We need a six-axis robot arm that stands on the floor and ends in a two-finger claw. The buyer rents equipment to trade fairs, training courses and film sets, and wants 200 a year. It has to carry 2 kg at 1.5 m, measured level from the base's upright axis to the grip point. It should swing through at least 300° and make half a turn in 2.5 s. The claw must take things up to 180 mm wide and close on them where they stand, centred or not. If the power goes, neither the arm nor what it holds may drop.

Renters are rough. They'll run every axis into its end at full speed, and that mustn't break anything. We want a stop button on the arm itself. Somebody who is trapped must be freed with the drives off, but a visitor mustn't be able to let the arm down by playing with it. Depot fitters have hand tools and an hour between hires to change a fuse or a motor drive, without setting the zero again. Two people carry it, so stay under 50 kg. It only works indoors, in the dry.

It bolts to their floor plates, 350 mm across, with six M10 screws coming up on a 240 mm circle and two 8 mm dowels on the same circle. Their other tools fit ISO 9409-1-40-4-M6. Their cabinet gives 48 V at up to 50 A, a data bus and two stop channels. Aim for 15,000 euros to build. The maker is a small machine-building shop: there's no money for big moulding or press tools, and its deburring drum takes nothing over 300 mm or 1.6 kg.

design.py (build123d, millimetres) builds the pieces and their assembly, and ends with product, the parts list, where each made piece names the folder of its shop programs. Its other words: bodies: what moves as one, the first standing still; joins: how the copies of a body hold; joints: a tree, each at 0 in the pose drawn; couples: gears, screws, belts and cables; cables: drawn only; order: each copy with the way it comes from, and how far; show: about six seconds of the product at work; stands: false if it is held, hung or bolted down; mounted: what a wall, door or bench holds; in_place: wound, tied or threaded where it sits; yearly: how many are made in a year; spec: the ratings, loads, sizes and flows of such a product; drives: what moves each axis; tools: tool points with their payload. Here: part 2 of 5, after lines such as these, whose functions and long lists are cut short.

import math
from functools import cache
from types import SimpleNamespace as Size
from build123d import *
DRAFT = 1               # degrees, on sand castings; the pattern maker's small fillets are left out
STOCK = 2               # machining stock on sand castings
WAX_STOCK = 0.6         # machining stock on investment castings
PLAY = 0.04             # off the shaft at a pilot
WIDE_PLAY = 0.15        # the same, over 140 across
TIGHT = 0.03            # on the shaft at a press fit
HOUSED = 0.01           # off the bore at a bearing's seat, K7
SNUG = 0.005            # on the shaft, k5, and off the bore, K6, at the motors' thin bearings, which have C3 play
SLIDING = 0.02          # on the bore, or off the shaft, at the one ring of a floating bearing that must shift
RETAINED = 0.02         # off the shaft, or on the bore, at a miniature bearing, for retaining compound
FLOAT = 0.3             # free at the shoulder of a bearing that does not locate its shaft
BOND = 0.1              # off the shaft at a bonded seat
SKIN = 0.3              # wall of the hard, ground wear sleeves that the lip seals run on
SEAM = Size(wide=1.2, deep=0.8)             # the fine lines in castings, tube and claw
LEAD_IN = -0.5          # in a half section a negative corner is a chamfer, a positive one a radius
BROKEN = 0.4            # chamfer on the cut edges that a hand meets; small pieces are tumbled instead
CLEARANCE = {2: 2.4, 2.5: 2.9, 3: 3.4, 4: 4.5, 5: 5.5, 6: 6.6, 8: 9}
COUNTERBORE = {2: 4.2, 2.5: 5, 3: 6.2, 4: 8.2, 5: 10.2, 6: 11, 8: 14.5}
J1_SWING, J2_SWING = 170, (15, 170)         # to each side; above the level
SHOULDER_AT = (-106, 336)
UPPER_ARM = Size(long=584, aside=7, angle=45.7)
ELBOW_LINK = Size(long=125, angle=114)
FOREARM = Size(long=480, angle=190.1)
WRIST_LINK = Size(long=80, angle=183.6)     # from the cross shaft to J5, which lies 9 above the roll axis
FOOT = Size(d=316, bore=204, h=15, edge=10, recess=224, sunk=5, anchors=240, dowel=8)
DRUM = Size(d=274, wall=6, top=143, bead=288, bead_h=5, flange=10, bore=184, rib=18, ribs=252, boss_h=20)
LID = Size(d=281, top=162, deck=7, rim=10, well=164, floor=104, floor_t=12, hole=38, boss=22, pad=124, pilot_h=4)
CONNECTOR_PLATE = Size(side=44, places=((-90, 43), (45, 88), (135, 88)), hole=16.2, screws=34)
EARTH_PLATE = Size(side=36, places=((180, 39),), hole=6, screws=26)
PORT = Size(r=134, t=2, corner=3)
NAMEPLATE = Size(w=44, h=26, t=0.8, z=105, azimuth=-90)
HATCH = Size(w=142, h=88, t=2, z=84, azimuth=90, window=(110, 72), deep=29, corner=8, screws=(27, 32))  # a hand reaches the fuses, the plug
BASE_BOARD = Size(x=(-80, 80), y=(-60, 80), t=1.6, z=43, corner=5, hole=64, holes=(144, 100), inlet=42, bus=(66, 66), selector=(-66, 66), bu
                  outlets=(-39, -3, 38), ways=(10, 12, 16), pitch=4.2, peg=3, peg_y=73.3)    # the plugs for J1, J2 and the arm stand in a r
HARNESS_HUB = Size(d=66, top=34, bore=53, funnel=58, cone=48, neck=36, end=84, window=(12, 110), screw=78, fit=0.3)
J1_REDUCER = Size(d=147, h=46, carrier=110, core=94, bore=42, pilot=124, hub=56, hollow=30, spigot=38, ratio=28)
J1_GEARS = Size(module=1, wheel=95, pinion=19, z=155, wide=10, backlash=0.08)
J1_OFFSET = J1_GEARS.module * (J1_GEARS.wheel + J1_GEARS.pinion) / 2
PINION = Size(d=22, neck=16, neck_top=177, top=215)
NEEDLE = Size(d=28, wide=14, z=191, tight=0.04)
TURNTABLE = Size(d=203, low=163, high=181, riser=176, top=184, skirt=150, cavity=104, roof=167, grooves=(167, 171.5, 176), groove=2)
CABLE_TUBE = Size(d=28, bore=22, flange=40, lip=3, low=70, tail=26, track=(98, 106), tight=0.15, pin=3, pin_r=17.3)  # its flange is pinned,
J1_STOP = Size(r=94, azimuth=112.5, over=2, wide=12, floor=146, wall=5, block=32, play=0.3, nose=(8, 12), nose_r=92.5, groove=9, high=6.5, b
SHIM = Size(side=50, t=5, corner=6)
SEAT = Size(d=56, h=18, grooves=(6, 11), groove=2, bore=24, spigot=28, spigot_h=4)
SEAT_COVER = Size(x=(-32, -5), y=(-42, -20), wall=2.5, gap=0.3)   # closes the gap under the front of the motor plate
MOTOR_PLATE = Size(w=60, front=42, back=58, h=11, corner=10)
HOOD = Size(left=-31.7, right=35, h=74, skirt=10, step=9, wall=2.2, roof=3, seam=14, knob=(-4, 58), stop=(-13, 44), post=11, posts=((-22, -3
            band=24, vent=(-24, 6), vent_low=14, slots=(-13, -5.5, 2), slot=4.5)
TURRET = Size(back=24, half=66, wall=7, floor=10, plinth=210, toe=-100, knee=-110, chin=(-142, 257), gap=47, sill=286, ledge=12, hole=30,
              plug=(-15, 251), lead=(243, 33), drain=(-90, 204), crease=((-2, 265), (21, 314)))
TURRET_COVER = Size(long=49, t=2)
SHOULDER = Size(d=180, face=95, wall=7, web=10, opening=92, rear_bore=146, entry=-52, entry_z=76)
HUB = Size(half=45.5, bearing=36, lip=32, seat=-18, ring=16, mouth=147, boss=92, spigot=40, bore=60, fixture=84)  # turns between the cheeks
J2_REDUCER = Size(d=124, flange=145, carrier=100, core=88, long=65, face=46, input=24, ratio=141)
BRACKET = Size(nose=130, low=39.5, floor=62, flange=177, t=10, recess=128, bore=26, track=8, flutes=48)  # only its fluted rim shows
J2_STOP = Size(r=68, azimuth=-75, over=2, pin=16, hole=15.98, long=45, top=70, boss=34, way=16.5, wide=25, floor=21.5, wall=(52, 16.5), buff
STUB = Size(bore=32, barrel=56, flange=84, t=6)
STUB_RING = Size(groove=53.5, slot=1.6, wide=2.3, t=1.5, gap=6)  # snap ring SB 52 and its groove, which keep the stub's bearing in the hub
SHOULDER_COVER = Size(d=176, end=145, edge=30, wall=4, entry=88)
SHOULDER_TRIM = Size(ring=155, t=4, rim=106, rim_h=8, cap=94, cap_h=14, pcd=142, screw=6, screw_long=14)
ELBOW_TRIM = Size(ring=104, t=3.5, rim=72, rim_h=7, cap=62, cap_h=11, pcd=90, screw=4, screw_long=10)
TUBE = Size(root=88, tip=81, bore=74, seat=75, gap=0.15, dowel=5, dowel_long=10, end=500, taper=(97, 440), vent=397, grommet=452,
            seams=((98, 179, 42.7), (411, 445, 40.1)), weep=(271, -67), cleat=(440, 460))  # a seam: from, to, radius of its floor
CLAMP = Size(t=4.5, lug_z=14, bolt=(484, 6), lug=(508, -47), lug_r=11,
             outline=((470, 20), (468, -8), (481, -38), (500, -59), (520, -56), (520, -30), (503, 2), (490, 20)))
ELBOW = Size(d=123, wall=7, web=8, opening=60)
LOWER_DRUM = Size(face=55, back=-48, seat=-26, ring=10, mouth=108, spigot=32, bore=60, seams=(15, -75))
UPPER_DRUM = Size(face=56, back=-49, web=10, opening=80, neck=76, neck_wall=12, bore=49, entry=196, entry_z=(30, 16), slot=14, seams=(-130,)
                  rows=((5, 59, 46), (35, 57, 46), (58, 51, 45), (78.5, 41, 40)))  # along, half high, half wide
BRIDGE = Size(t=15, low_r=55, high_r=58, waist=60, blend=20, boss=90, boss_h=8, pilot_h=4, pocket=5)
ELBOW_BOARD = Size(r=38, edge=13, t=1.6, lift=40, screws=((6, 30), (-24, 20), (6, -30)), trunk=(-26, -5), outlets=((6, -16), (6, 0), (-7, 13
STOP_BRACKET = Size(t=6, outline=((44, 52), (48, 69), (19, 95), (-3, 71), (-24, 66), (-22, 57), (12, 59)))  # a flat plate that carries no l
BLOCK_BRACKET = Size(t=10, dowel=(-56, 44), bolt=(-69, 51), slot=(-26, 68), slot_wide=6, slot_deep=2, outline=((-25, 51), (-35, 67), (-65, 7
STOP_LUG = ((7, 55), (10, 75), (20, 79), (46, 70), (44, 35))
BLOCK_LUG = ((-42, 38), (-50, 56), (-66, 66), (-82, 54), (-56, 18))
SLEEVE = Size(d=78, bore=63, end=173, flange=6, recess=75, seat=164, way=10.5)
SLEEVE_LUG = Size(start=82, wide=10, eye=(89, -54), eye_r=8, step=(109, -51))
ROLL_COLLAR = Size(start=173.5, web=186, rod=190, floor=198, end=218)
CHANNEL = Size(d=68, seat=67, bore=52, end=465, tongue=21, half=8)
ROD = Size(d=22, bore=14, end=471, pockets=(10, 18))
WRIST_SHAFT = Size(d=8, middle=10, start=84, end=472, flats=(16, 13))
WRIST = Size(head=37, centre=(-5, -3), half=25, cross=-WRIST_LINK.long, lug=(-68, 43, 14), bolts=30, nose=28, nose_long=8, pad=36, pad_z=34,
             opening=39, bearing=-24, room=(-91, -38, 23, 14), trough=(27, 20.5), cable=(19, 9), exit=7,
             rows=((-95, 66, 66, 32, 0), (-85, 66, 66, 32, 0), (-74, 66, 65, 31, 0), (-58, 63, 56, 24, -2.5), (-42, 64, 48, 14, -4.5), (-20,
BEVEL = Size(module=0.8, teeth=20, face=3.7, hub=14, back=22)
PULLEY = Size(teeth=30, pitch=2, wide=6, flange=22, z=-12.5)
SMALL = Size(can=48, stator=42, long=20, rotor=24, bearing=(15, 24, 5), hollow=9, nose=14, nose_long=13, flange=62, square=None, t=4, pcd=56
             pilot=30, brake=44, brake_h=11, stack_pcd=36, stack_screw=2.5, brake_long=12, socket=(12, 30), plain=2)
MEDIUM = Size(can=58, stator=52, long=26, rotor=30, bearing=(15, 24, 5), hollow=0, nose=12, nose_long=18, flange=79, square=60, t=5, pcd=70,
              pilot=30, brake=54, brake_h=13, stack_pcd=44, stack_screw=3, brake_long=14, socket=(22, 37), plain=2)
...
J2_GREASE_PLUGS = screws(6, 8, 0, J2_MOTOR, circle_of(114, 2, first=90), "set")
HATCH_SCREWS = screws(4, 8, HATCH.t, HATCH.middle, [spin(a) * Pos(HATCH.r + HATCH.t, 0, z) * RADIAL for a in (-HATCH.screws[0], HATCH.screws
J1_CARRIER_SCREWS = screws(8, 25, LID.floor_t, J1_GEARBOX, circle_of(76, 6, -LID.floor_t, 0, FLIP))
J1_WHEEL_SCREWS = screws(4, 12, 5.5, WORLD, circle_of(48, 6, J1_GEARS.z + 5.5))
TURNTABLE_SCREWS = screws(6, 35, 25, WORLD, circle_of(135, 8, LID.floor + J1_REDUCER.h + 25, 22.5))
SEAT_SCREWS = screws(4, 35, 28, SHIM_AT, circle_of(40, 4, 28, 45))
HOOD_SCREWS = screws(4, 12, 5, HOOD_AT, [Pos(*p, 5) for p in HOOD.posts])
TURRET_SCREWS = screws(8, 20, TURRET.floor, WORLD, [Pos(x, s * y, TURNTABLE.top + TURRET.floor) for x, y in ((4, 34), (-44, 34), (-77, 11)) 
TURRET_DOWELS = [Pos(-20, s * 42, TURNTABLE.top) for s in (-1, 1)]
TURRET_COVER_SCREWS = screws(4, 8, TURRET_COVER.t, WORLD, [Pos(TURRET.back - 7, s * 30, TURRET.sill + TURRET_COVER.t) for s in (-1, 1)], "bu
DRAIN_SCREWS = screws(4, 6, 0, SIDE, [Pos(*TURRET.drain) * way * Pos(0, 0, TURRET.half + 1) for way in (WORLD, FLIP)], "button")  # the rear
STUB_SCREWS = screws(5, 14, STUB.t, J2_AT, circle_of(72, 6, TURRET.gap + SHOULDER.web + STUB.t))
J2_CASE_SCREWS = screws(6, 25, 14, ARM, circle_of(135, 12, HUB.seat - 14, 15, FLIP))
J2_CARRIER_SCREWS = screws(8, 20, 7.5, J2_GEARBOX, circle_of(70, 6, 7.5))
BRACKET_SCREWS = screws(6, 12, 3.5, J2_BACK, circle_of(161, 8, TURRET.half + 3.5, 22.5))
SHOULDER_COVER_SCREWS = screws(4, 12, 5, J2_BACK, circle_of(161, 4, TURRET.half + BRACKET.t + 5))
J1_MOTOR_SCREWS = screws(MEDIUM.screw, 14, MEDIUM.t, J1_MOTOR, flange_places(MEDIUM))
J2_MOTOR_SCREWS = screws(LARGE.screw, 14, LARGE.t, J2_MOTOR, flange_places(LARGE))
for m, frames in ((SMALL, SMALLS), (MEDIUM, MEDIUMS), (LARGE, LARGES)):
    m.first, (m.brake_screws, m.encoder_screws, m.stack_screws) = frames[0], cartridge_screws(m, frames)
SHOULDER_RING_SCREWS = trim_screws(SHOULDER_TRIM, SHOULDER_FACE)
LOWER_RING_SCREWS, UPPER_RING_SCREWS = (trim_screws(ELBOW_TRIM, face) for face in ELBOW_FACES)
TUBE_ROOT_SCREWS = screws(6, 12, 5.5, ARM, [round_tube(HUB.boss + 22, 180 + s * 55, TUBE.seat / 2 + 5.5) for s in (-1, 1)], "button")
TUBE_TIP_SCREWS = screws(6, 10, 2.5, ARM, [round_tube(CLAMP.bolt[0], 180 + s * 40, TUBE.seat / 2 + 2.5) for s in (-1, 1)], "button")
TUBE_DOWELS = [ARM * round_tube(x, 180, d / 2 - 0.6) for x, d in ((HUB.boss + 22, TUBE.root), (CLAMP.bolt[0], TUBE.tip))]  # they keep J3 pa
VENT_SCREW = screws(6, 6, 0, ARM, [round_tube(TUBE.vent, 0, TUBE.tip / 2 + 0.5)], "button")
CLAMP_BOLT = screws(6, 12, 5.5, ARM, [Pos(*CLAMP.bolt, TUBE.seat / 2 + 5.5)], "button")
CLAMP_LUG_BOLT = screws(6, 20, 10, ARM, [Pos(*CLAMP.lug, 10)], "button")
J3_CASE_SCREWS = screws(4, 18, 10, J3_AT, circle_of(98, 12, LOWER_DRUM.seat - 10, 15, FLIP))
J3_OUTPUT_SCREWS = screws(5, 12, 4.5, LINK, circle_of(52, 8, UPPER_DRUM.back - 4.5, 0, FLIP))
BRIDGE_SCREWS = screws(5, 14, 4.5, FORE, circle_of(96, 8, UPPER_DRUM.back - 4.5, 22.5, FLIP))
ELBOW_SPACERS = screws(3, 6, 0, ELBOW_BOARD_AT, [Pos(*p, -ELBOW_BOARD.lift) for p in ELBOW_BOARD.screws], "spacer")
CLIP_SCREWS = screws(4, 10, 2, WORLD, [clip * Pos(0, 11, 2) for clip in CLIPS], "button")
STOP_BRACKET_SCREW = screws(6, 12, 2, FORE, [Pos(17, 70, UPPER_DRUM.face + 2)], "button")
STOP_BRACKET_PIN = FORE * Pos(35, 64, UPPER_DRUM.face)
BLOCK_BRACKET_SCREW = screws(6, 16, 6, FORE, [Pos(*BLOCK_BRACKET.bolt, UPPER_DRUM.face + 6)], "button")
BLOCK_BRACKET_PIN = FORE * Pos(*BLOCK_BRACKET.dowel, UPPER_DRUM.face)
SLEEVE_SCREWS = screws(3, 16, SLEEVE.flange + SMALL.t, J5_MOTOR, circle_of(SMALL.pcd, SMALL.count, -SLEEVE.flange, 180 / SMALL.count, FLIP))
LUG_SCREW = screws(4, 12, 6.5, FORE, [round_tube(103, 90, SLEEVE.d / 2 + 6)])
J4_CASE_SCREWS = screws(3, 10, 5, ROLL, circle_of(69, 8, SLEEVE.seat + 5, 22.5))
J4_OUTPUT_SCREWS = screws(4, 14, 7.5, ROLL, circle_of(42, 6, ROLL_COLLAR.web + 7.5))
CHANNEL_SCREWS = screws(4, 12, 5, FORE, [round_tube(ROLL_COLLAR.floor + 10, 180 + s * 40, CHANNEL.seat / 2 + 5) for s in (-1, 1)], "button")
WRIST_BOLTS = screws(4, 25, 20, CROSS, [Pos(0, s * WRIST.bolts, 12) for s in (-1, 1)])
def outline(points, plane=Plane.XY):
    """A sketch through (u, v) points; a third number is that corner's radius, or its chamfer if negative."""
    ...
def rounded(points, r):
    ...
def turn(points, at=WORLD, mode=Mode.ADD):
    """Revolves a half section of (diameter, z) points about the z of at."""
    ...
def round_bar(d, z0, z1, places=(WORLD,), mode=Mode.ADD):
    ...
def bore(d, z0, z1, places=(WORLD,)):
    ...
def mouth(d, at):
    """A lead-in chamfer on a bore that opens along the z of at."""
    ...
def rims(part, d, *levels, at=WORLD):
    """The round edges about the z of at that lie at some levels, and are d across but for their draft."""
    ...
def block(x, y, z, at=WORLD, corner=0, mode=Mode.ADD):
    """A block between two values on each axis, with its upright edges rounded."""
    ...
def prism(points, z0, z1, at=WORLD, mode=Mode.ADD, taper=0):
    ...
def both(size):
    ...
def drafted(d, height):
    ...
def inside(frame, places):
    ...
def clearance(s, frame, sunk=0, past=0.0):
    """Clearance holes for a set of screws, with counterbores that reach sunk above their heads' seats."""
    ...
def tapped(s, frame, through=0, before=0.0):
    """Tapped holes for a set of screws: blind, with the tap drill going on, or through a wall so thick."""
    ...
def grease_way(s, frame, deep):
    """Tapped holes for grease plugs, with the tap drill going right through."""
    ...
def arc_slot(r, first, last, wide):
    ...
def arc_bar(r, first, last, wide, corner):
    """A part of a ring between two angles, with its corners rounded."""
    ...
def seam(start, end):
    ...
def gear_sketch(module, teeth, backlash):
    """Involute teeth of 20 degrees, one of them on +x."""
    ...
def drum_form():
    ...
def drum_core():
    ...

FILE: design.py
def make_base_drum():
    d = DRUM
    with BuildPart() as drum:
        add(drum_form())
        add(drum_core(), mode=Mode.SUBTRACT)
        bore(FOOT.d, 0, FOOT.h)
        bore(FOOT.d, d.top, LID.top)
        bore(d.bore, d.top - d.flange - 1, d.top)
        mouth(d.bore, Pos(0, 0, d.top))
        tapped(FOOT_SCREWS, BASE)
        clearance(LID_SCREWS, BASE)
        for plate, ports, fixing in ((CONNECTOR_PLATE, CONNECTOR_PORTS, CONNECTOR_SCREWS), (EARTH_PLATE, EARTH_PORTS, EARTH_SCREWS)):
            for port in inside(BASE, ports):
                block(both(plate.side / 2 + 0.2), both(plate.side / 2 + 0.2), (0, d.wall), port, PORT.corner + 0.2, Mode.SUBTRACT)
                bore(plate.hole + 14, -2 * d.wall, 0, [port])
            tapped(fixing, BASE, through=d.wall + 1)
        block(both(HATCH.window[1] / 2), both(HATCH.window[0] / 2), (-HATCH.deep, 0), BASE.inverse() * WINDOW_AT, HATCH.corner, Mode.SUBTRACT)
        tapped(HATCH_SCREWS, BASE, through=d.wall + 1, before=0.2)
    return drum.part


def j1_pocket(wall=0):
    """The pocket of the stop's block and buffers, or the boss round it."""
    s = J1_STOP
    reach = s.half + s.bar + subtended(2 * wall, s.r)
    return arc_bar(s.r + wall / 2, s.azimuth - reach, s.azimuth + reach, s.wide + wall, 3.2)


@cache
def lid_form():
    lid, under, low = LID, DRUM.top - STOCK, LID.floor - LID.floor_t
    deck, rim, well = lid.top - lid.deck, lid.d - 2 * lid.rim, lid.well + 2 * lid.deck
    with BuildPart() as form:
        turn([(0, low), (well - 2, low, 6), (well, under - 9), (DRUM.bore + 2 * STOCK, under - 5), (DRUM.bore + 2 * STOCK + 2, deck, 3), (rim - 2, deck, 3), (rim, under),
              (drafted(lid.d, lid.top - under), under), (lid.d, lid.top), (0, lid.top)])
        for boss in inside(BASE, LID_SCREWS.first):
            turn([(0, under), (lid.boss, under), (lid.boss + 1, deck), (0, deck)], Pos(boss.position.X, boss.position.Y))
        extrude(Plane.XY.offset(deck) * -j1_pocket(J1_STOP.wall).face(), deck - under, taper=DRAFT)
    return form.part


@cache
def lid_core():
    lid, low, rim, recess = LID, LID.floor - LID.floor_t, LID.floor + LID.pilot_h, J1_REDUCER.carrier - 2 * STOCK
    with BuildPart() as core:
        turn([(0, low), (lid.hole, low), (lid.hole, lid.floor + STOCK), (recess - 1, lid.floor + STOCK), (recess, rim), (lid.pad, rim), (lid.pad + 4, lid.floor - 3), (lid.well - 2, lid.floor - 3, 4),
              (lid.well, lid.top), (0, lid.top)])
    return core.part


def make_lid():
    lid = LID
    with BuildPart() as part:
        add(lid_form())
        add(lid_core(), mode=Mode.SUBTRACT)
        turn([(DRUM.bore - WIDE_PLAY, 0), (FOOT.d, 0), (FOOT.d, DRUM.top), (DRUM.bore - WIDE_PLAY, DRUM.top)], mode=Mode.SUBTRACT)  # seat and spigot
        chamfer(rims(part, lid.d, DRUM.top, lid.top), BROKEN)
        for d, low, high in ((J1_REDUCER.carrier, lid.floor, lid.floor + lid.pilot_h), (TUBE_SEAL[1], lid.floor - TUBE_SEAL[2], lid.floor)):   # pilot of the reducer, seat of the tube's seal
            bore(d, low, high)
            mouth(d, Pos(0, 0, high))
        bore(J1_SEAL[1], lid.top - J1_SEAL[2] - 1, lid.top)
        mouth(J1_SEAL[1], Pos(0, 0, lid.top))
        tapped(LID_SCREWS, BASE)
        clearance(J1_CARRIER_SCREWS, BASE)
        tapped(J1_GREASE_OUTLET, BASE, through=lid.floor_t)
        extrude(Plane.XY.offset(J1_STOP.floor) * j1_pocket(), lid.top, dir=UP, mode=Mode.SUBTRACT)
    return part.part


def j1_nose():
    wide, long = J1_STOP.nose
    return arc_slot(J1_STOP.nose_r, *both(subtended((long - wide) / 2, J1_STOP.nose_r)), wide)


def make_j1_stop_block():
    s, high = J1_STOP, TURNTABLE.low - J1_STOP.floor - J1_STOP.play
    with BuildPart() as part:
        extrude(arc_bar(s.r, *both(s.half), s.wide - s.play, 1.5), high, dir=UP)
        extrude(j1_nose(), high + s.high - s.play, dir=UP)
    return part.part


def port_plate(plate, fixing):
    with BuildPart() as part:
        block(both(plate.side / 2), both(plate.side / 2), (0, PORT.t), corner=PORT.corner)
        bore(plate.hole, 0, PORT.t)
        bore(CLEARANCE[fixing.d], 0, PORT.t, corners(plate.screws, plate.screws))
    return part.part


def make_connector_plate():
    return port_plate(CONNECTOR_PLATE, CONNECTOR_SCREWS)


def make_earth_plate():
    return port_plate(EARTH_PLATE, EARTH_SCREWS)


def rolled(n):
    revolve(outline([(n.r, -n.h / 2), (n.r + n.t, -n.h / 2), (n.r + n.t, n.h / 2), (n.r, n.h / 2)], Plane.XZ), Axis.Z, n.arc)


def make_nameplate():
    with BuildPart() as plate:
        rolled(NAMEPLATE)
    return plate.part


def make_hatch():
    with BuildPart() as hatch:
        rolled(HATCH)
        fillet(hatch.edges().filter_by(lambda edge: abs(edge.length - HATCH.t) < 0.01), HATCH.corner)
        clearance(HATCH_SCREWS, HATCH_AT, past=0.5)
    return hatch.part


def make_base_board():
    b = BASE_BOARD
    with BuildPart() as board:
        block(b.x, b.y, (0, b.t), corner=b.corner)
        bore(b.hole, 0, b.t)
        bore(3.2, 0, b.t, corners(*b.holes))
        bore(b.peg, 0, b.t, [Pos(x + side * b.pitch * (ways - 2) / 4, b.peg_y) for x, ways in zip(b.outlets, b.ways) for side in (-1, 1)])   # for the Mini-Fit sockets
    return board.part


# ================================================================ J1 and turret
def under_sleeve(d, fit=-BOND):
    return d - 2 * SKIN + fit


def j1_groove():
    s = J1_STOP
    swing = J1_SWING + s.over + subtended((s.nose[1] - s.groove) / 2, s.nose_r)
    return arc_slot(s.nose_r, s.azimuth - swing, s.azimuth + swing, s.groove)


def make_turntable():
    t, seat, recess, skirt = TURNTABLE, LID.floor + J1_REDUCER.h, CABLE_TUBE.flange + 0.4, under_sleeve(TURNTABLE.skirt)
    grooves = [p for z in t.grooves for p in ((t.d, z, -BROKEN), (t.d - 2 * t.groove, z), (t.d - 2 * t.groove, z + t.groove), (t.d, z + t.groove, -BROKEN))]
    with BuildPart() as table:
        turn([(J1_REDUCER.pilot, seat, LEAD_IN), (skirt, seat, LEAD_IN), (skirt, t.low), (t.d, t.low, -1), *grooves, (t.d, t.high, -1), (t.riser, t.high), (t.riser, t.top, -BROKEN),
              (recess, t.top), (recess, t.top - CABLE_TUBE.lip), (CABLE_TUBE.d, t.top - CABLE_TUBE.lip, LEAD_IN), (CABLE_TUBE.d, t.roof), (t.cavity, t.roof), (t.cavity, seat + 4), (J1_REDUCER.pilot, seat + 4)])
        bore(SEAT.bore, seat, t.top, [Pos(J1_OFFSET, 0)])
        bore(SEAT.spigot, -SEAT.spigot_h - 0.5, 0, [SHIM_AT])                                                  # sets the centres of pinion and wheel
        mouth(SEAT.spigot, SHIM_AT)
        extrude(Plane.XY.offset(t.low) * j1_groove(), J1_STOP.high, dir=UP, mode=Mode.SUBTRACT)
        grease_way(J1_GREASE_INLET, WORLD, t.top - seat)
        clearance(TURNTABLE_SCREWS, WORLD, sunk=t.top - t.roof)
        tapped(TURRET_SCREWS, WORLD)
        tapped(SEAT_SCREWS, WORLD)
        bore(6, -8, 0, TURRET_DOWELS)
        bore(CABLE_TUBE.pin, -5.5, 0, [CABLE_TUBE_PIN_AT])
    return table.part


def make_cable_tube():
    c, seat, top, track = CABLE_TUBE, TURNTABLE.top - CABLE_TUBE.lip, TURNTABLE.top - 0.2, under_sleeve(TUBE_SEAL[0], CABLE_TUBE.tight)
    with BuildPart() as tube:
        turn([(c.bore, c.low, LEAD_IN), (c.tail, c.low, LEAD_IN), (c.tail, c.track[0] - 1), (track, c.track[0]), (track, c.track[1]), (TUBE_SEAL[0], c.track[1]), (TUBE_SEAL[0], TURNTABLE.roof - 2), (c.d + 2 * TIGHT, TURNTABLE.roof), (c.d + 2 * TIGHT, seat), (c.flange, seat),
              (c.flange, top), (c.bore, top, 2.5)])
        block((c.tail / 2 - FLAT, c.tail), both(c.tail), (c.low, HARNESS_HUB.end + 1), mode=Mode.SUBTRACT)
        bore(c.pin + 0.1, seat, top, [Pos(c.pin_r, 0)])
    return tube.part


def make_j1_wheel():
    g = J1_GEARS
    with BuildPart() as wheel:
        extrude(gear_sketch(g.module, g.wheel, g.backlash), g.wide, dir=UP)
        bore(J1_REDUCER.spigot, 0, g.wide)
        mouth(J1_REDUCER.spigot, FLIP)
        clearance(J1_WHEEL_SCREWS, Pos(0, 0, g.z), sunk=g.wide)
    return wheel.part


def make_j1_pinion():
    g, p, top = J1_GEARS, PINION, J1_GEARS.z + J1_GEARS.wide + 1
    socket = HOOD_AT.position.Z - MEDIUM.nose_long - 1
    with BuildPart() as pinion:
        extrude(Plane.XY.offset(g.z) * gear_sketch(g.module, g.pinion, g.backlash), top - g.z, dir=UP)
        turn([(0, top), (p.neck, top), (p.neck, p.neck_top, 0.8), (p.d - 0.01, p.neck_top, -1), (p.d - 0.01, p.top, LEAD_IN), (MEDIUM.nose - TIGHT, p.top, LEAD_IN), (MEDIUM.nose - TIGHT, socket, 0.6), (0, socket)])
    return pinion.part


def make_seat_shim():
    with BuildPart() as shim:
        block(both(SHIM.side / 2), both(SHIM.side / 2), (0, SHIM.t), corner=SHIM.corner)
        bore(SEAT.spigot + 0.5, 0, SHIM.t)
        clearance(SEAT_SCREWS, SHIM_AT)
    return shim.part


def make_motor_seat():
    s, low, cup, end = SEAT, NEEDLE.z - SEAT_AT.position.Z, NEEDLE.d - NEEDLE.tight, -SHIM.t - SEAT.spigot_h
    grooves = [p for z in s.grooves for p in ((s.d, z), (s.d - 2 * s.groove, z), (s.d - 2 * s.groove, z + s.groove), (s.d, z + s.groove))]
    with BuildPart() as seat:
        turn([(s.bore, end), (s.spigot - PLAY / 2, end, LEAD_IN), (s.spigot - PLAY / 2, 0), (s.d, 0, LEAD_IN), *grooves, (s.d, s.h, LEAD_IN), (NEEDLE.d + 4 - PLAY, s.h), (NEEDLE.d + 4 - PLAY, s.h + 3, LEAD_IN), (cup, s.h + 3, LEAD_IN), (cup, low), (s.bore, low)])
        clearance(SEAT_SCREWS, SEAT_AT)
    return seat.part


def make_seat_cover():
    c, high = SEAT_COVER, SHIM.t + SEAT.h
    (left, right), (front, back) = c.x, c.y
    with BuildPart() as cover:
        block(c.x, c.y, (c.gap, high), corner=1.5)
        block((left + c.wall, right - c.wall), (front + c.wall, back), (0, high - c.wall), mode=Mode.SUBTRACT)
        block(both(SHIM.side / 2 + c.gap), both(SHIM.side / 2 + c.gap), (0, SHIM.t + c.gap), corner=SHIM.corner, mode=Mode.SUBTRACT)
        bore(SEAT.d + 2 * c.gap, 0, high)
    return cover.part


def make_motor_plate():
    p = MOTOR_PLATE
    with BuildPart() as plate:
        block(both(p.w / 2), (-p.front, p.back), (0, p.h), corner=p.corner)
        bore(MEDIUM.pilot, 0, p.h)
        bore(NEEDLE.d + 4, 0, 3.5)
        mouth(MEDIUM.pilot, Pos(0, 0, p.h))
        mouth(NEEDLE.d + 4, FLIP)
        clearance(SEAT_SCREWS, PLATE_AT, sunk=p.h)
        tapped(J1_MOTOR_SCREWS, PLATE_AT, through=p.h)
        tapped(HOOD_SCREWS, PLATE_AT, through=p.h)
    return plate.part


STOP_BUTTON_AT = HOOD_AT * Pos(*HOOD.stop, HOOD.h)
RELEASE_BUTTON_AT = HOOD_AT * Pos(HOOD.knob[0], -MOTOR_PLATE.front, HOOD.knob[1]) * SIDE


def make_motor_hood():
    h, front, back = HOOD, -MOTOR_PLATE.front, MOTOR_PLATE.back
    with BuildPart() as hood:
        block((h.left, h.right), (front, back), (0, h.h), corner=3)
        chamfer(hood.edges().group_by(Axis.Z)[-1], 1.5)
        block((h.left + h.wall, h.right - h.wall), (front + h.wall, back - h.wall), (0, h.h - h.roof), mode=Mode.SUBTRACT)
        block((h.step, h.right), (front, back), (0, h.skirt), mode=Mode.SUBTRACT)
        block((h.left, h.step), both(MEDIUM.square / 2 + 0.5), (0, h.skirt + 1), mode=Mode.SUBTRACT)         # clears the motor's flange
        block((h.left, h.left + h.wall), (TURRET.lead[1] - 6, TURRET.lead[1] + 6), (0, 32), mode=Mode.SUBTRACT)   # cable notch
        block((h.seam, h.seam + 1.2), (front, front + 0.8), (0, h.h), mode=Mode.SUBTRACT)                     # panel seams
        block((h.left, h.right), (front, front + 0.8), (h.band, h.band + 1.2), mode=Mode.SUBTRACT)
        posts = [Pos(*p) for p in h.posts]
        round_bar(h.post, 0, h.h - 1, posts)
        block(h.vent, (front, front + 0.8), (h.vent_low, h.band), mode=Mode.SUBTRACT)                         # a sunk panel with the motor's vents
        for x in h.slots:
            block((x - h.slot / 2, x + h.slot / 2), (front, front + h.wall), (h.vent_low, h.band), mode=Mode.SUBTRACT)
        clearance(HOOD_SCREWS, HOOD_AT, sunk=h.h)
        bore(16.6, -h.roof - 0.1, 0, inside(HOOD_AT, [STOP_BUTTON_AT, RELEASE_BUTTON_AT]))
    return hood.part


SHOULDER_AXIS = Pos(*SHOULDER_AT)


@cache
def turret_form():
    t, s, low = TURRET, SHOULDER, TURNTABLE.top - STOCK - 1
    rear, back = t.half + STOCK, t.back + STOCK + 1
    with BuildPart() as form:
        side = rounded([(back, t.plinth - 5), (back, SHOULDER_AT[1]), SHOULDER_AT, t.chin, (t.knee + 3, t.plinth - 5)], 2)
        plinth = rounded([(t.toe, low), (back, low), (back, t.plinth), (t.knee - 3, t.plinth)], 2)
        for way in (1, -1):
            prism(side, 0, way * t.half, taper=DRAFT)
            chamfer(form.edges().group_by(Axis.Z, reverse=way > 0)[0], BROKEN)
            prism(plinth, 0, way * (t.half + 1), taper=DRAFT)
            extrude(Plane.XY.offset(way * t.half) * seam(*t.crease), SEAM.deep, both=True, mode=Mode.SUBTRACT)
        turn([(0, -rear), (drafted(s.d, rear), -rear), (s.d, 0), (drafted(s.d, s.face), s.face - 1, 3), (SHOULDER_TRIM.ring + 1, s.face - 1), (SHOULDER_TRIM.ring, s.face + STOCK), (0, s.face + STOCK)], SHOULDER_AXIS)
    return form.part


@cache
def turret_core():
    t, s = TURRET, SHOULDER
    floor, wall, web, roof = TURNTABLE.top + t.floor, t.back - t.wall, t.gap + s.web, s.face - s.web
    with BuildPart() as core:
        prism(rounded([(t.toe + 4, floor), (wall, floor), (wall, t.sill - 14), (t.back - t.ledge, t.sill - 8), (t.back - t.ledge, SHOULDER_AT[1] - t.wall), (SHOULDER_AT[0], SHOULDER_AT[1] - t.wall),
                       (t.chin[0] + 8, t.chin[1] + 1), (t.knee + t.wall, t.plinth + 3)], 3), *both(t.half - t.wall))
        bore(s.d - 2, -t.half, t.half, [SHOULDER_AXIS])
        round_bar(s.d + 4, *both(t.gap), [SHOULDER_AXIS])                                                     # the fork
        block((SHOULDER_AT[0], t.back + 5), (t.sill + STOCK, SHOULDER_AT[1] + 5), both(t.gap))
        turn([(0, -t.half - STOCK), (s.rear_bore - 2 * STOCK, -t.half - STOCK), (s.rear_bore - 2 * STOCK, 0), (STUB.barrel - 2 * STOCK, 0), (STUB.barrel - 2 * STOCK, web + STOCK),
              (STUB.flange, web + STOCK), (STUB.flange + 6, web - 1), (s.d - 2 * s.wall - 3, web - 1, 4), (s.d - 2 * s.wall - 3, roof, 4), (s.opening, roof), (s.opening, s.face + STOCK), (0, s.face + STOCK)], SHOULDER_AXIS)
        turn([(0, 0), (J2_STOP.boss, 0, 2), (J2_STOP.boss + 2, web - 1 - J2_STOP.top), (0, web - 1 - J2_STOP.top)], SIDE.inverse() * J2_PIN_AT, Mode.SUBTRACT)
    return core.part

def make_turret():
    t, s, web = TURRET, SHOULDER, TURRET.gap + SHOULDER.web
    upright = SIDE.inverse()
    with BuildPart() as turret:
        add(turret_form())
        add(turret_core(), mode=Mode.SUBTRACT)
        bore(FOOT.d, 0, TURNTABLE.top, [upright])
        block((t.back, t.back + 5), (0, SHOULDER_AT[1]), both(s.face), mode=Mode.SUBTRACT)                     # faced, to clear the motor's hood
        block((t.back - TURRET_COVER.long - 10, t.back + 5), (t.sill, t.sill + 5), both(t.gap), mode=Mode.SUBTRACT)
        bore(s.d, s.face, s.face + STOCK, [SHOULDER_AXIS])
        bore(s.opening - 0.5, web, s.face, [SHOULDER_AXIS])
        bore(STUB.barrel, 0, web, [SHOULDER_AXIS])
        mouth(STUB.barrel, SHOULDER_AXIS * Pos(0, 0, web))
        bore(s.d + 4, -t.half - STOCK, -t.half, [SHOULDER_AXIS])
        back, sole = turret.faces().sort_by(Axis.X)[-1], turret.faces().sort_by(Axis.Y)[0]
        chamfer(back.outer_wire().edges() + sole.outer_wire().edges(), BROKEN)
        chamfer(rims(turret, SHOULDER_TRIM.ring, s.face, at=SHOULDER_AXIS), BROKEN)
        chamfer(rims(turret, s.d, -t.half, at=SHOULDER_AXIS), BROKEN)
        bore(s.rear_bore, -t.half, 0, [SHOULDER_AXIS])
        mouth(s.rear_bore, SHOULDER_AXIS * Pos(0, 0, -t.half) * FLIP)
        bore(t.hole, TURNTABLE.top, TURNTABLE.top + t.floor + 0.5, [upright])
        clearance(TURRET_SCREWS, SIDE)
        bore(6.1, 0, t.floor, inside(SIDE, TURRET_DOWELS))
        tapped(TURRET_COVER_SCREWS, SIDE, through=14)
        tapped(DRAIN_SCREWS, SIDE, through=t.wall + 1)
        tapped(STUB_SCREWS, SIDE, through=s.web)
        tapped(BRACKET_SCREWS, SIDE)
        bore(J2_STOP.hole, t.gap - J2_STOP.top, 0, inside(SIDE, [J2_PIN_AT]))
        bore(J2_STOP.way, 1, s.face, inside(SIDE, [J2_PIN_AT]))                                                # the pin goes in here, under the ring
        tapped(SHOULDER_RING_SCREWS, SIDE, through=s.web)
        bore(16, -t.wall, 0, inside(SIDE, TURRET_PLUGS))
        bore(11, -s.wall - 3, 1, inside(SIDE, SHOULDER_ENTRIES[:1]))
        bore(14, -t.wall - 1, 0, inside(SIDE, [LEAD_AT]))
    return turret.part


TURRET_COVER_AT = Pos(TURRET.back - 1, 0, TURRET.sill)


def make_turret_cover():
    with BuildPart() as cover:
        block((-TURRET_COVER.long, 0), both(TURRET.gap - 1.2), (0, TURRET_COVER.t), corner=2)
        clearance(TURRET_COVER_SCREWS, TURRET_COVER_AT)
    return cover.part


# ================================================================ motor cartridges: z runs from the flange's face to the drive
def motor_can(m):
    """The rear bearing slides in its seat, where the wave washer preloads it."""
    seat, wide, top = m.bearing[1] + SLIDING, m.bearing[2] + WAVE_WASHER, m.end + STACK_PILOT
    with BuildPart() as can:
        turn([(m.stator + 1, 0, LEAD_IN), (m.flange - PLAY, 0), (m.flange - PLAY, m.t, LEAD_IN), (m.can, m.t), (m.can, m.end, LEAD_IN), (m.spigot - PLAY, m.end), (m.spigot - PLAY, top, -0.3),
              (seat - 4, top), (seat - 4, m.rear + wide), (seat, m.rear + wide), (seat, m.rear, -0.3), (m.stator - 3, m.rear), (m.stator - 3, m.stator_end), (m.stator + 0.06, m.stator_end), (m.stator + 0.06, m.front), (m.stator + 1, m.front)])
        if m.square:
            block(both(m.square / 2), both(m.square / 2), (0, top), mode=Mode.INTERSECT)
        else:
            block((m.can / 2 + 0.3, m.flange), both(4.5), (0, m.t), corner=2.5, mode=Mode.SUBTRACT)              # cable notch
        bore(CLEARANCE[m.screw], -m.t, 0, flange_places(m))
        tapped(m.brake_screws, m.first, through=m.end - m.rear)
        bore(LEAD_WAY, m.rear, m.end, [Pos(m.lead, 0)])
    return can.part


def motor_shield(m):
    seat = m.bearing[1] - SNUG
    with BuildPart() as shield:
        turn([(seat - 4, -2), (m.pilot - PLAY, -2, LEAD_IN), (m.pilot - PLAY, 0), (m.stator + 1 + TIGHT, 0), (m.stator + 1 + TIGHT, m.front, -0.3), (seat, m.front, -0.3), (seat, 1), (seat - 4, 1)])
    return shield.part


def motor_shaft(m):
    journal, _, wide = m.bearing
    seat, collar, end = journal + 2, m.stator_end - 2, m.drive - 0.5
    with BuildPart() as shaft:
        turn([(m.hollow, -m.nose_long), (m.nose, -m.nose_long, LEAD_IN), (m.nose, 0), (journal + SNUG, 0, -0.3), (journal + SNUG, m.front), (seat, m.front), (seat, collar), (seat + 3, collar), (seat + 3, collar + 2),
              (seat, collar + 2), (seat, m.rear), (journal + SNUG, m.rear), (journal + SNUG, m.end, -0.3), (m.tail, m.end), (m.tail, end, LEAD_IN), (m.hollow, end)])
        block((m.nose / 2 - FLAT, m.nose), both(m.nose), (-m.nose_long, -m.plain), mode=Mode.SUBTRACT)
        block((m.tail / 2 - FLAT, m.tail), both(m.tail), (m.end, end), mode=Mode.SUBTRACT)
    return shaft.part


def make_small_can():
    return motor_can(SMALL)


def make_small_shield():
    return motor_shield(SMALL)


def make_small_shaft():
    return motor_shaft(SMALL)


def make_medium_can():
    return motor_can(MEDIUM)


def make_medium_shield():
    return motor_shield(MEDIUM)


def make_medium_shaft():
    return motor_shaft(MEDIUM)


def make_large_can():
    return motor_can(LARGE)


def make_large_shield():
    return motor_shield(LARGE)


def make_large_shaft():
    return motor_shaft(LARGE)


# ================================================================ shoulder and upper arm
def j2_channel(r, wide, beyond):
    first, last = J2_STOP.ends
    return arc_bar(r, first - subtended(beyond, r), last + subtended(beyond, r), wide, 4)


@cache
def hub_form():
    h, rear, spigot = HUB, HUB.half + STOCK, TUBE.seat + 2 * STOCK
    with BuildPart() as form:
        turn([(0, -rear), (drafted(SHOULDER.d, rear), -rear), (SHOULDER.d, 0), (drafted(SHOULDER.d, rear), rear), (0, rear)])
        turn([(0, 0), (TUBE.root, 0), (TUBE.root, h.boss + 1), (spigot, h.boss + STOCK + 1), (spigot, h.boss + h.spigot + 1), (0, h.boss + h.spigot + STOCK + 1)], ALONG)
        extrude(Plane.XY.offset(rear) * -j2_channel(J2_STOP.r, J2_STOP.wide, 0.5).face(), rear - J2_STOP.floor, taper=DRAFT, mode=Mode.SUBTRACT)
    return form.part


@cache
def hub_core():
    h, rear = HUB, HUB.half + STOCK
    room, roof, lip = SHOULDER.d - 2 * SHOULDER.wall, HUB.half - SHOULDER.wall, HUB.lip
    with BuildPart() as core:
        turn([(0, room / 2 - 9), (h.bore, room / 2 - 9, 4), (h.bore, h.boss + h.spigot + STOCK + 1), (0, h.boss + h.spigot + STOCK + 1)], ALONG)
        bore(h.mouth + 2 * SHOULDER.wall, -rear, h.seat + h.ring)                                               # the wall between the reducer's grease and the arm's bore
        turn([(0, -rear), (h.mouth - 2 * STOCK, -rear), (h.mouth - 2 * STOCK, h.seat - STOCK), (J2_REDUCER.d - 2 * STOCK, h.seat - STOCK), (J2_REDUCER.d - 2 * STOCK, h.seat + h.ring), (room, h.seat + h.ring, 4),
              (room, roof, 4), (B6808[1] + 20, roof), (B6808[1] + 12, lip), (B6808[1] - 5, lip), (B6808[1] - 5, rear), (0, rear)])
        extrude(Plane.XY.offset(J2_STOP.wall[1]) * j2_channel(room / 2, room - 2 * J2_STOP.wall[0], 9), roof - J2_STOP.wall[1], dir=UP, mode=Mode.SUBTRACT)   # the walls of the stop's channel
    return core.part


def spigot_cut(shoulder, long, at):
    """Machines a spigot for the arm's tube, from its shoulder at z = shoulder."""
    d, end = TUBE.seat - TUBE.gap, shoulder + long
    turn([(d, shoulder), (ELBOW.d, shoulder), (ELBOW.d, end + 5), (0, end + 5), (0, end), (d + 2 * LEAD_IN, end), (d, end + LEAD_IN)], at, Mode.SUBTRACT)


def make_shoulder_hub():
    h = HUB
    with BuildPart() as hub:
        add(hub_form())
        add(hub_core(), mode=Mode.SUBTRACT)
        bore(FOOT.d, h.half, h.half + STOCK, [WORLD, FLIP])
        bore(B6808[1] - HOUSED, h.lip, h.bearing + B6808[2])                                                   # bored in one holding with the reducer's seat
        mouth(B6808[1] - HOUSED, Pos(0, 0, h.lip) * FLIP)
        bore(STUB_RING.groove, h.bearing - STUB_RING.slot, h.bearing)
        bore(J2_SEAL[1], -h.half, J2_SEAL[2] - h.half)
        mouth(J2_SEAL[1], FLIP * Pos(0, 0, h.half))
        bore(h.mouth, -h.half, h.seat)
        bore(J2_REDUCER.d, h.seat, h.seat + h.ring + 0.5)
        mouth(J2_REDUCER.d, Pos(0, 0, h.seat) * FLIP)
        spigot_cut(h.boss, h.spigot, ALONG)
        chamfer(rims(hub, SHOULDER.d, *both(h.half)) + rims(hub, TUBE.root, h.boss, at=ALONG), BROKEN)
        tapped(J2_CASE_SCREWS, ARM, through=h.ring)
        tapped(TUBE_ROOT_SCREWS, ARM, through=9)
        bore(TUBE.dowel, -TUBE.root / 2, 0, inside(ARM, TUBE_DOWELS[:1]))
        bore(CLEARANCE[6], h.half - SHOULDER.wall, h.half, circle_of(h.fixture, 3, first=60))                   # bolt it to the fixture in which it is bored
    return hub.part


def make_stub_shaft():
    s, web, low, shoulder = STUB, TURRET.gap + SHOULDER.web, HUB.bearing, HUB.bearing + B6808[2] + 2 * FLOAT
    with BuildPart() as stub:
        turn([(s.bore, low, 1.5), (B6808[0] - SLIDING, low, LEAD_IN), (B6808[0] - SLIDING, shoulder), (B6808[0] + 3.5, shoulder), (B6808[0] + 3.5, TURRET.gap), (s.barrel - PLAY, TURRET.gap, LEAD_IN), (s.barrel - PLAY, web),
              (s.flange, web), (s.flange, web + s.t, LEAD_IN), (s.bore, web + s.t, 4)])
        clearance(STUB_SCREWS, J2_AT)
    return stub.part


def make_reducer_bracket():
    b, face, seat, pilot, nose = BRACKET, J2_REDUCER.face, TURRET.half, SHOULDER.rear_bore - WIDE_PLAY, under_sleeve(BRACKET.nose)
    with BuildPart() as bracket:
        turn([(J2_REDUCER.carrier, b.low, LEAD_IN), (nose, b.low, LEAD_IN), (nose, seat - 10), (pilot, seat - 10, LEAD_IN), (pilot, seat), (b.flange, seat), (b.flange, seat + b.t, LEAD_IN), (b.recess, seat + b.t, LEAD_IN),
              (b.recess, b.floor), (LARGE.pilot, b.floor, LEAD_IN), (LARGE.pilot, b.floor - 2.5), (SHAFT_SEAL[1], b.floor - 2.5, LEAD_IN), (SHAFT_SEAL[1], face + 2),
              (b.bore, face + 2), (b.bore, face), (J2_REDUCER.carrier, face)])
        bore(5, seat, seat + b.t, circle_of(b.flange + 3, b.flutes, first=180 / b.flutes))
        clearance(J2_CARRIER_SCREWS, J2_BACK, sunk=b.t)
        clearance(BRACKET_SCREWS, J2_BACK, sunk=b.t)
        tapped(J2_MOTOR_SCREWS, J2_BACK)
        grease_way(J2_GREASE_PLUGS, J2_BACK, b.floor - b.low)
        tapped(SHOULDER_COVER_SCREWS, J2_BACK, through=b.t)
    return bracket.part


SHOULDER_COVER.low = TURRET.half + BRACKET.t


@cache
def cover_form():
    c, low = SHOULDER_COVER, SHOULDER_COVER.low - STOCK
    with BuildPart() as form:
        turn([(0, low), (c.d, low), (drafted(c.d, c.end - low), c.end, c.edge), (0, c.end)])
        for seat in inside(J2_BACK, SHOULDER_COVER_SCREWS.first):                                              # flutes for the screws
            prism([(-5, -5, 4.5), (12, -6), (12, 6), (-5, 5, 4.5)], 0, c.end - low, seat, Mode.SUBTRACT, -DRAFT)
    return form.part


@cache
def cover_core():
    c, low, room = SHOULDER_COVER, SHOULDER_COVER.low - STOCK, SHOULDER_COVER.d - 2 * SHOULDER_COVER.wall
    with BuildPart() as core:
        turn([(0, low), (room, low), (drafted(room, c.end - low), c.end - c.wall, c.edge - c.wall), (0, c.end - c.wall)])
        for boss in inside(J2_BACK, SHOULDER_COVER_SCREWS.first):
            prism([(-10, -9.5, 8), (12, -11), (12, 11), (-10, 9.5, 8)], -10, c.end, boss, Mode.SUBTRACT)
    return core.part


def make_shoulder_cover():
    c = SHOULDER_COVER
    with BuildPart() as cover:
        add(cover_form())
        add(cover_core(), mode=Mode.SUBTRACT)
        bore(FOOT.d, 0, c.low)
        clearance(SHOULDER_COVER_SCREWS, J2_BACK)
        bore(11, -c.wall - 4, 1, inside(J2_BACK, SHOULDER_ENTRIES[1:]))
    return cover.part


def trim_ring(t):
    with BuildPart() as ring:
        turn([(t.rim + 6.4, 0), (t.ring, 0), (t.ring, t.t, -0.8), (t.rim + 0.2, t.t), (t.rim + 0.2, 1.5), (t.rim + 6.4, 1.5)])
        bore(CLEARANCE[t.screw], 0, t.t, circle_of(t.pcd, 12))
    return ring.part


def trim_rim(t):
    bead = (t.rim - t.cap) / 4 - 0.4
    with BuildPart() as rim:
        turn([(t.cap + 5.6, 0), (t.rim + 6, 0), (t.rim + 6, 1.5), (t.rim, 1.5), (t.rim, t.rim_h, bead), (t.cap + 0.6, t.rim_h, bead), (t.cap + 0.6, 1.5), (t.cap + 5.6, 1.5)])
    return rim.part


def trim_cap(t):
    with BuildPart() as cap:
        turn([(t.cap - 4, 0), (t.cap + 5, 0), (t.cap + 5, 1.5), (t.cap, 1.5), (t.cap, t.cap_h - 5, 3), (t.cap - 9, t.cap_h, 3), (0, t.cap_h), (0, t.cap_h - 2), (t.cap - 11, t.cap_h - 2), (t.cap - 4, t.cap_h - 6)])
    return cap.part


def make_shoulder_ring():
    return trim_ring(SHOULDER_TRIM)


def make_shoulder_rim():
    return trim_rim(SHOULDER_TRIM)


def make_shoulder_cap():
    return trim_cap(SHOULDER_TRIM)


def make_elbow_ring():
    return trim_ring(ELBOW_TRIM)


def make_elbow_rim():
    return trim_rim(ELBOW_TRIM)


def make_elbow_cap():
    return trim_cap(ELBOW_TRIM)


def make_arm_tube():
    t, frame, low, high = TUBE, ARM * ALONG, HUB.boss + HUB.spigot + 1, TUBE.end - LOWER_DRUM.spigot - 1
    with BuildPart() as tube:
        turn([(t.seat, HUB.boss, LEAD_IN), (t.root, HUB.boss, -BROKEN), (t.root, t.taper[0]), (t.tip, t.taper[1]), (t.tip, t.end, -BROKEN), (t.seat, t.end, LEAD_IN), (t.seat, high), (t.bore, high), (t.bore, low), (t.seat, low)])
        bore(t.dowel + 0.02, -t.dowel_long, 1, inside(frame, TUBE_DOWELS))
        for fixing in (TUBE_ROOT_SCREWS, TUBE_TIP_SCREWS):
            clearance(fixing, frame, sunk=3, past=1)
        clearance(CLAMP_BOLT, frame, past=2)
        bore(COUNTERBORE[6], 0, 3, inside(frame, VENT_SCREW.first))
        tapped(VENT_SCREW, frame, through=5)
        bore(12, -16, 14, inside(frame, [GROMMET_AT]))
        bore(2.5, t.bore / 2 - 1, t.root / 2, [ALONG.inverse() * round_tube(*t.weep, 0)])
        for start, end, floor in t.seams:
            extrude(ALONG.inverse() * Pos(0, 0, floor) * seam((start, 0), (end, 0)), 2, mode=Mode.SUBTRACT)
    return tube.part


@cache
def clamp_form():
    c = CLAMP
    with BuildPart() as form:
        round_bar(TUBE.tip + 2 * c.t, TUBE.grommet, UPPER_ARM.long, [ALONG])
        block((TUBE.grommet, UPPER_ARM.long), (-ELBOW.d, 0), (0, c.lug_z))
        prism(rounded(c.outline, 8), 0, ELBOW.d, mode=Mode.INTERSECT)
        bore(TUBE.tip, TUBE.grommet, UPPER_ARM.long, [ALONG])
    return form.part


def make_tube_clamp():
    with BuildPart() as clamp:
        add(clamp_form())
        clearance(CLAMP_BOLT, ARM, sunk=CLAMP.t)
        clearance(CLAMP_LUG_BOLT, ARM, sunk=ELBOW.d / 2)
    return clamp.part


# ================================================================ elbow
NECK_AT = Pos(0, -UPPER_ARM.aside) * Rot(0, -90, 0)       # z runs from J3 down the upper arm
NECK_LONG = UPPER_ARM.long - TUBE.end


def drum_barrel(face, back, seams):
    """An elbow drum's outside, with a pad of stock for its ring, and seams across its face."""
    turn([(0, back - STOCK), (drafted(ELBOW.d, back), back - STOCK, 4), (ELBOW.d, 0), (drafted(ELBOW.d, face), face - 1, 3), (ELBOW_TRIM.ring + 1, face - 1), (ELBOW_TRIM.ring, face + STOCK), (0, face + STOCK)])
    for angle in seams:
        extrude(Plane.XY.offset(face - 1) * seam(polar(ELBOW_TRIM.ring / 2 + 1.5, angle), polar(ELBOW.d / 2, angle)), SEAM.deep, both=True, mode=Mode.SUBTRACT)


@cache
def lower_drum_form():
    d, spigot, end = LOWER_DRUM, TUBE.seat + 2 * STOCK, NECK_LONG + LOWER_DRUM.spigot
    lug = Pos(CLAMP.lug[0] - UPPER_ARM.long, CLAMP.lug[1] - UPPER_ARM.aside)
    with BuildPart() as form:
        drum_barrel(d.face, d.back, d.seams)
        turn([(0, 0), (TUBE.root, 0), (TUBE.root, NECK_LONG - 34), (TUBE.tip, NECK_LONG - 21), (TUBE.tip, NECK_LONG + 1), (spigot, NECK_LONG + STOCK), (spigot, end + 1), (0, end + STOCK + 1)], NECK_AT)
        prism(rounded([(-7, -CLAMP.lug_r), (CLAMP.lug_r, -CLAMP.lug_r), (CLAMP.lug_r, 12), (-7, 12)], 6), 0, -CLAMP.lug_z, lug, taper=DRAFT)
    return form.part


@cache
def lower_drum_core():
    d, room, roof, pilot = LOWER_DRUM, ELBOW.d - 2 * ELBOW.wall, LOWER_DRUM.face - ELBOW.web, J3_REDUCER.d - 2 * STOCK
    with BuildPart() as core:
        turn([(0, d.back - STOCK), (d.mouth - 2 * STOCK, d.back - STOCK), (d.mouth - 2 * STOCK, d.seat - STOCK), (pilot, d.seat - STOCK), (pilot, d.seat + d.ring), (room, d.seat + d.ring, 3),
              (room, roof, 3), (ELBOW.opening, roof), (ELBOW.opening, d.face + STOCK), (0, d.face + STOCK)])
        turn([(0, 56), (d.bore, 56, 5), (d.bore, NECK_LONG + d.spigot + STOCK + 1), (0, NECK_LONG + d.spigot + STOCK + 1)], NECK_AT)
        block((-60, -30), (-25, 11), (d.seat + d.ring + 1, 29), corner=4)                                     # throat from the neck into the drum
    return core.part


def make_lower_drum():
    d = LOWER_DRUM
    with BuildPart() as drum:
        add(lower_drum_form())
        add(lower_drum_core(), mode=Mode.SUBTRACT)
        bore(ELBOW.d, d.face, d.face + STOCK)
        bore(ELBOW.d, d.back - STOCK, d.back)
        bore(J3_SEAL[1], d.back, d.back + J3_SEAL[2] + 0.5)
        mouth(J3_SEAL[1], Pos(0, 0, d.back) * FLIP)
        bore(d.mouth, d.back, d.seat)
        bore(J3_REDUCER.d, d.seat, d.seat + d.ring + 0.5)
        mouth(J3_REDUCER.d, Pos(0, 0, d.seat) * FLIP)
        spigot_cut(NECK_LONG, d.spigot, NECK_AT)
        tapped(J3_CASE_SCREWS, J3_AT, through=d.ring)
        tapped(LOWER_RING_SCREWS, J3_AT, through=ELBOW.web)
        tapped(TUBE_TIP_SCREWS, J3_AT, through=9)
        bore(TUBE.dowel, -TUBE.tip / 2, 0, inside(J3_AT, TUBE_DOWELS[1:]))
        tapped(CLAMP_BOLT, J3_AT, through=10)
        tapped(CLAMP_LUG_BOLT, J3_AT, through=CLAMP.lug_z)
    return drum.part


def make_bridge():
    b, face, upper = BRIDGE, UPPER_DRUM.back, Pos(ELBOW_LINK.long, 0)
    with BuildPart() as bridge:
        with BuildSketch(Plane.XY.offset(face)) as plan:
            Circle(b.low_r)
            Rectangle(ELBOW_LINK.long, b.waist, align=(Align.MIN, Align.CENTER))
            with Locations(upper):
                Circle(b.high_r)
            fillet(plan.vertices().filter_by(lambda v: abs(v.Y) > 1), b.blend)
        extrude(amount=-b.t)
        fillet(bridge.edges().group_by(Axis.Z)[0], 3)
        turn([(J3_REDUCER.out, face), (under_sleeve(b.boss), face), (under_sleeve(b.boss), face + b.boss_h, LEAD_IN), (J3_REDUCER.out, face + b.boss_h, LEAD_IN)])
        turn([(0, face), (UPPER_DRUM.opening - PLAY, face), (UPPER_DRUM.opening - PLAY, face + b.pilot_h, LEAD_IN), (0, face + b.pilot_h)], upper)
        bore(UPPER_DRUM.opening - 8, face - b.pocket, face + b.pilot_h, [upper])
        tapped(ELBOW_SPACERS, LINK, through=b.t - b.pocket)
        clearance(J3_OUTPUT_SCREWS, LINK, sunk=b.t)
        clearance(BRIDGE_SCREWS, LINK, sunk=b.t)
        tapped(CLIP_SCREWS, LINK, through=b.t)
    return bridge.part


def make_elbow_board():
    b = ELBOW_BOARD
    with BuildPart() as board:
        round_bar(2 * b.r, 0, b.t)
        block((b.edge, b.r), both(b.r), (0, b.t), mode=Mode.SUBTRACT)
        bore(3.2, 0, b.t, [Pos(*p) for p in b.screws])
    return board.part


def neck_loft(wall, rows):
    sections = [Plane.YZ.offset(x) * Face(Wire(Edge.make_ellipse(high - wall, wide - wall))) for x, high, wide in rows]
    loft(sections)


ELBOW_ENTRIES = [Pos(0, 0, z) * spin(UPPER_DRUM.entry - turn_by) * Pos(ELBOW.d / 2, 0) * RADIAL for z, turn_by in zip(UPPER_DRUM.entry_z, (0, 13))]


@cache
def upper_drum_form():
    d = UPPER_DRUM
    with BuildPart() as form:
        drum_barrel(d.face, d.back, d.seams)
        neck_loft(0, d.rows)
        for way in (1, -1):                                                                                    # draft on the neck's end
            block((0, 10), both(ELBOW.d), (0, way * ELBOW.d), Pos(d.rows[-1][0], 0) * Rot(0, -way * DRAFT, 0), mode=Mode.SUBTRACT)
        for lug in (STOP_LUG, BLOCK_LUG):
            prism(rounded(lug, 4), 0, d.face + STOCK, taper=DRAFT)
    return form.part


@cache
def upper_drum_core():
    d, room, roof, floor = UPPER_DRUM, ELBOW.d - 2 * ELBOW.wall, UPPER_DRUM.face - ELBOW.web, UPPER_DRUM.back + UPPER_DRUM.web
    with BuildPart() as core:
        neck_loft(ELBOW.wall + 1, d.rows)
        block((d.neck - d.neck_wall, ELBOW.d), both(ELBOW.d), both(ELBOW.d), mode=Mode.SUBTRACT)
        turn([(0, d.back - STOCK), (d.opening - 2 * STOCK, d.back - STOCK), (d.opening - 2 * STOCK, floor), (room, floor, 3), (room, roof, 3), (ELBOW.opening, roof), (ELBOW.opening, d.face + STOCK), (0, d.face + STOCK)])
        round_bar(d.bore - 2 * STOCK, 0, d.neck + STOCK, [ALONG])
    return core.part


def make_upper_drum():
    d = UPPER_DRUM
    with BuildPart() as drum:
        add(upper_drum_form())
        add(upper_drum_core(), mode=Mode.SUBTRACT)
        bore(FOOT.d, d.face, d.face + STOCK)
        bore(ELBOW.d, d.back - STOCK, d.back)
        bore(d.opening, d.back, d.back + d.web + 0.5)
        mouth(d.opening, Pos(0, 0, d.back) * FLIP)
        bore(ELBOW.d, d.neck, d.neck + STOCK + 1, [ALONG])
        bore(SMALL.flange, d.neck - SMALL.t, d.neck, [ALONG])
        mouth(SMALL.flange, ALONG * Pos(0, 0, d.neck))
        bore(d.bore, d.neck - d.neck_wall - 0.5, d.neck, [ALONG])
        block((0, SMALL.flange / 2 - 0.4), both(d.slot / 2), (d.neck - d.neck_wall - 0.5, d.neck), ALONG * SOCKETS_FRONT, 3, Mode.SUBTRACT)  # passes the drive's socket and a cable
        tapped(SLEEVE_SCREWS, FORE, through=d.neck_wall - SMALL.t)
        tapped(BRIDGE_SCREWS, FORE, through=d.web)
        tapped(UPPER_RING_SCREWS, FORE, through=ELBOW.web)
        tapped(STOP_BRACKET_SCREW, FORE)
        tapped(BLOCK_BRACKET_SCREW, FORE)
        bore(4, -8, 0, inside(FORE, [STOP_BRACKET_PIN, BLOCK_BRACKET_PIN]))
        bore(11, -ELBOW.wall - 2, 1, ELBOW_ENTRIES)
    return drum.part


BRACKETS_AT = FORE * Pos(0, 0, UPPER_DRUM.face)


def elbow_bracket(b, fixing, pin, pin_deep):
    prism(rounded(b.outline, 4), 0, b.t)
    clearance(fixing, BRACKETS_AT, sunk=b.t)
    bore(4.1, 0, pin_deep, inside(BRACKETS_AT, [pin]))


def make_stop_bracket():
    with BuildPart() as bracket:
        elbow_bracket(STOP_BRACKET, STOP_BRACKET_SCREW, STOP_BRACKET_PIN, STOP_BRACKET.t)
    return bracket.part


def block_slot():
    b = BLOCK_BRACKET
    with BuildSketch() as sketch:
        SlotCenterPoint((Vector(b.bolt) + Vector(b.slot)) / 2, b.slot, b.slot_wide)
    return sketch.sketch


def make_block_bracket():
    b = BLOCK_BRACKET
    with BuildPart() as bracket:
        elbow_bracket(b, BLOCK_BRACKET_SCREW, BLOCK_BRACKET_PIN, 5)
        extrude(Plane.XY.offset(b.t) * block_slot(), -b.slot_deep, mode=Mode.SUBTRACT)
    return bracket.part


# ================================================================ forearm
def make_sleeve():
    s, start = SLEEVE, UPPER_DRUM.neck
    with BuildPart() as sleeve:
        turn([(SMALL.pilot, start, LEAD_IN), (s.d, start, LEAD_IN), (s.d, s.end, -0.3), (s.recess, s.end, -0.3), (s.recess, s.seat), (s.bore, s.seat), (s.bore, start + s.flange), (SMALL.pilot, start + s.flange)])
        clearance(SLEEVE_SCREWS, ROLL)
        bore(s.way, start, start + s.flange, [SOCKETS_FRONT * Pos(SMALL.can / 2 + 2, 0)])                      # passes the J4 lead
        tapped(J4_CASE_SCREWS, ROLL)
        block((SLEEVE_LUG.start - 1.5, SLEEVE_LUG.step[0] + 0.5), (-s.d, 0.5 - s.d / 2), both(s.d), ALONG.inverse(), mode=Mode.SUBTRACT)   # flat for the lug
        tapped(LUG_SCREW, ROLL, through=8)
    return sleeve.part


def make_sleeve_lug():
    g, foot = SLEEVE_LUG, 0.5 - SLEEVE.d / 2
    top, right = g.eye[1] - g.eye_r, g.eye[0] + g.eye_r
    with BuildPart() as lug:
        prism([(g.start - 1, foot), (g.eye[0] - g.eye_r, top, g.eye_r - 0.5), (right, top, g.eye_r - 0.5), (right, g.step[1], 2.5), (*g.step, 1), (g.step[0], foot)], *both(g.wide / 2))
        bore(6, *both(g.wide), [Pos(*g.eye)])
        bore(3, *both(g.wide), [Pos(g.eye[0], foot - 4)])
        clearance(LUG_SCREW, FORE, sunk=g.eye_r)
    return lug.part

def make_roll_collar():
    c, d = ROLL_COLLAR, SLEEVE.d
    with BuildPart() as collar:
        turn([(J4_SEAL[1], c.start, -0.3), (d, c.start, LEAD_IN), (d, c.end, LEAD_IN), (CHANNEL.seat + BOND, c.end, LEAD_IN), (CHANNEL.seat + BOND, c.floor), (ROD.d + BOND, c.floor, LEAD_IN), (ROD.d + BOND, c.rod), (12, c.rod),
              (12, c.web), (J4_REDUCER.out, c.web), (J4_REDUCER.out, c.web - 3, LEAD_IN), (J4_REDUCER.d + 3, c.web - 3), (J4_REDUCER.d + 3, c.start + J4_SEAL[2]), (J4_SEAL[1], c.start + J4_SEAL[2])])
        clearance(J4_OUTPUT_SCREWS, ROLL, sunk=5)
        clearance(CHANNEL_SCREWS, ROLL, sunk=2, past=0.5)
    return collar.part


def channel_tube(at=WORLD):
    c, start, shoulder, end = CHANNEL, ROLL_COLLAR.floor, ROLL_COLLAR.end + 0.5, CHANNEL.end + CHANNEL.tongue
    with BuildPart() as tube:
        turn([(c.bore, start), (c.seat, start, LEAD_IN), (c.seat, shoulder), (c.d, shoulder), (c.d, end), (c.bore, end)], at)
    return tube.part


def make_channel():
    c, end = CHANNEL, CHANNEL.end + CHANNEL.tongue
    with BuildPart() as channel:
        add(channel_tube(ALONG))
        block((ROLL_COLLAR.end - 4, end + 10), both(c.bore / 2 + 0.3), (-c.half - 1, c.d), corner=8.5, mode=Mode.SUBTRACT)   # the open side
        for way in (WORLD, FLIP):                                                                                # two tongues stay
            block((c.end, end + 10), both(c.d), (c.half, c.d), way, mode=Mode.SUBTRACT)
        clearance(WRIST_BOLTS, FORE)
        tapped(CHANNEL_SCREWS, FORE, through=9)
    return channel.part


def make_rod():
    r, start, (near, far) = ROD, ROLL_COLLAR.rod, WRIST_SHAFT.shoulders
    with BuildPart() as rod:
        seat, floating = B688[1] - HOUSED, B688[1] + SLIDING
        turn([(floating, start), (r.d, start), (r.d, r.end), (seat, r.end), (seat, far), (r.bore, far), (r.bore, near + FLOAT), (floating, near + FLOAT)])
    return rod.part


WRIST_SHAFT.shoulders = ROLL_COLLAR.rod + ROD.pockets[0], ROD.end - ROD.pockets[1]
CROSS_SHAFT = (-WRIST.half - 1, BEVEL.back + B686[2])
CROSS_FLATS = ((CROSS_SHAFT[0], PULLEY.z + 1), (WRIST_SHAFT.d / 2 + 0.5, CROSS_SHAFT[1]))     # for the pulley and the gear; the pan's seal runs between them
ROD_END = ROD.end - FOREARM.long - WRIST_LINK.long                                          # in the wrist's housing


def make_drive_shaft():
    w, (near, far), wide = WRIST_SHAFT, WRIST_SHAFT.shoulders, B688[2]
    slip, seat = w.d - PLAY, w.d - RETAINED
    with BuildPart() as shaft:
        turn([(0, w.start), (slip, w.start, LEAD_IN), (slip, near - wide - 1), (seat, near - wide), (seat, near), (w.middle, near), (w.middle, far), (seat, far), (seat, far + wide), (slip, far + wide + 1),
              (slip, w.end, LEAD_IN), (0, w.end)])
        for flat in ((w.start, w.start + w.flats[0]), (w.end - w.flats[1], w.end)):
            block((w.d / 2 - FLAT, w.d), both(w.d), flat, mode=Mode.SUBTRACT)
    return shaft.part


def make_cross_shaft():
    d, (low, high), seat, wide = WRIST_SHAFT.d, CROSS_SHAFT, B686[0] - RETAINED, B686[2]
    with BuildPart() as shaft:
        turn([(0, low), (seat, low, -0.3), (seat, low + wide), (d, low + wide), (d, high - wide), (seat, high - wide), (seat, high, -0.3), (0, high)])
        for flat in CROSS_FLATS:
            block((d / 2 - FLAT, d), both(d), flat, mode=Mode.SUBTRACT)
    return shaft.part


# ================================================================ wrist
@cache
def wrist_body():
    w, start = WRIST, WRIST.rows[0][0]
    with BuildPart() as body:
        with Locations(PITCH_AXIS * Pos(*w.centre)):
            Cylinder(w.head, 2 * w.half)
        fillet(body.edges().filter_by(GeomType.CIRCLE), 4)
        loft([Plane.YZ.offset(x) * outline(rounded([(y - high / 2, -wide / 2), (y + high / 2, -wide / 2), (y + high / 2, wide / 2), (y - high / 2, wide / 2)], corner)) for x, high, wide, corner, y in w.rows])
        block((start, w.lug[0]), both(w.lug[1]), both(w.lug[2] + 2), corner=2)
        round_bar(w.nose, start - w.nose_long, start, [ALONG])
    return body.part


@cache
def wrist_form(side):
    """Half of the wrist's housing as cast, the front one (1) or the rear one (-1)."""
    w = WRIST
    with BuildPart() as form:
        add(wrist_body())
        block(both(200), both(200), (0, -side * 100), mode=Mode.SUBTRACT)
        if side > 0:
            round_bar(w.pad, 0, w.pad_z + WAX_STOCK, [Pos(w.cross, 0)])
        extrude(form.faces().filter_by(Plane.XY).filter_by(lambda f: abs(f.center().Z) < 0.01), WAX_STOCK, dir=(0, 0, -side))
    return form.part
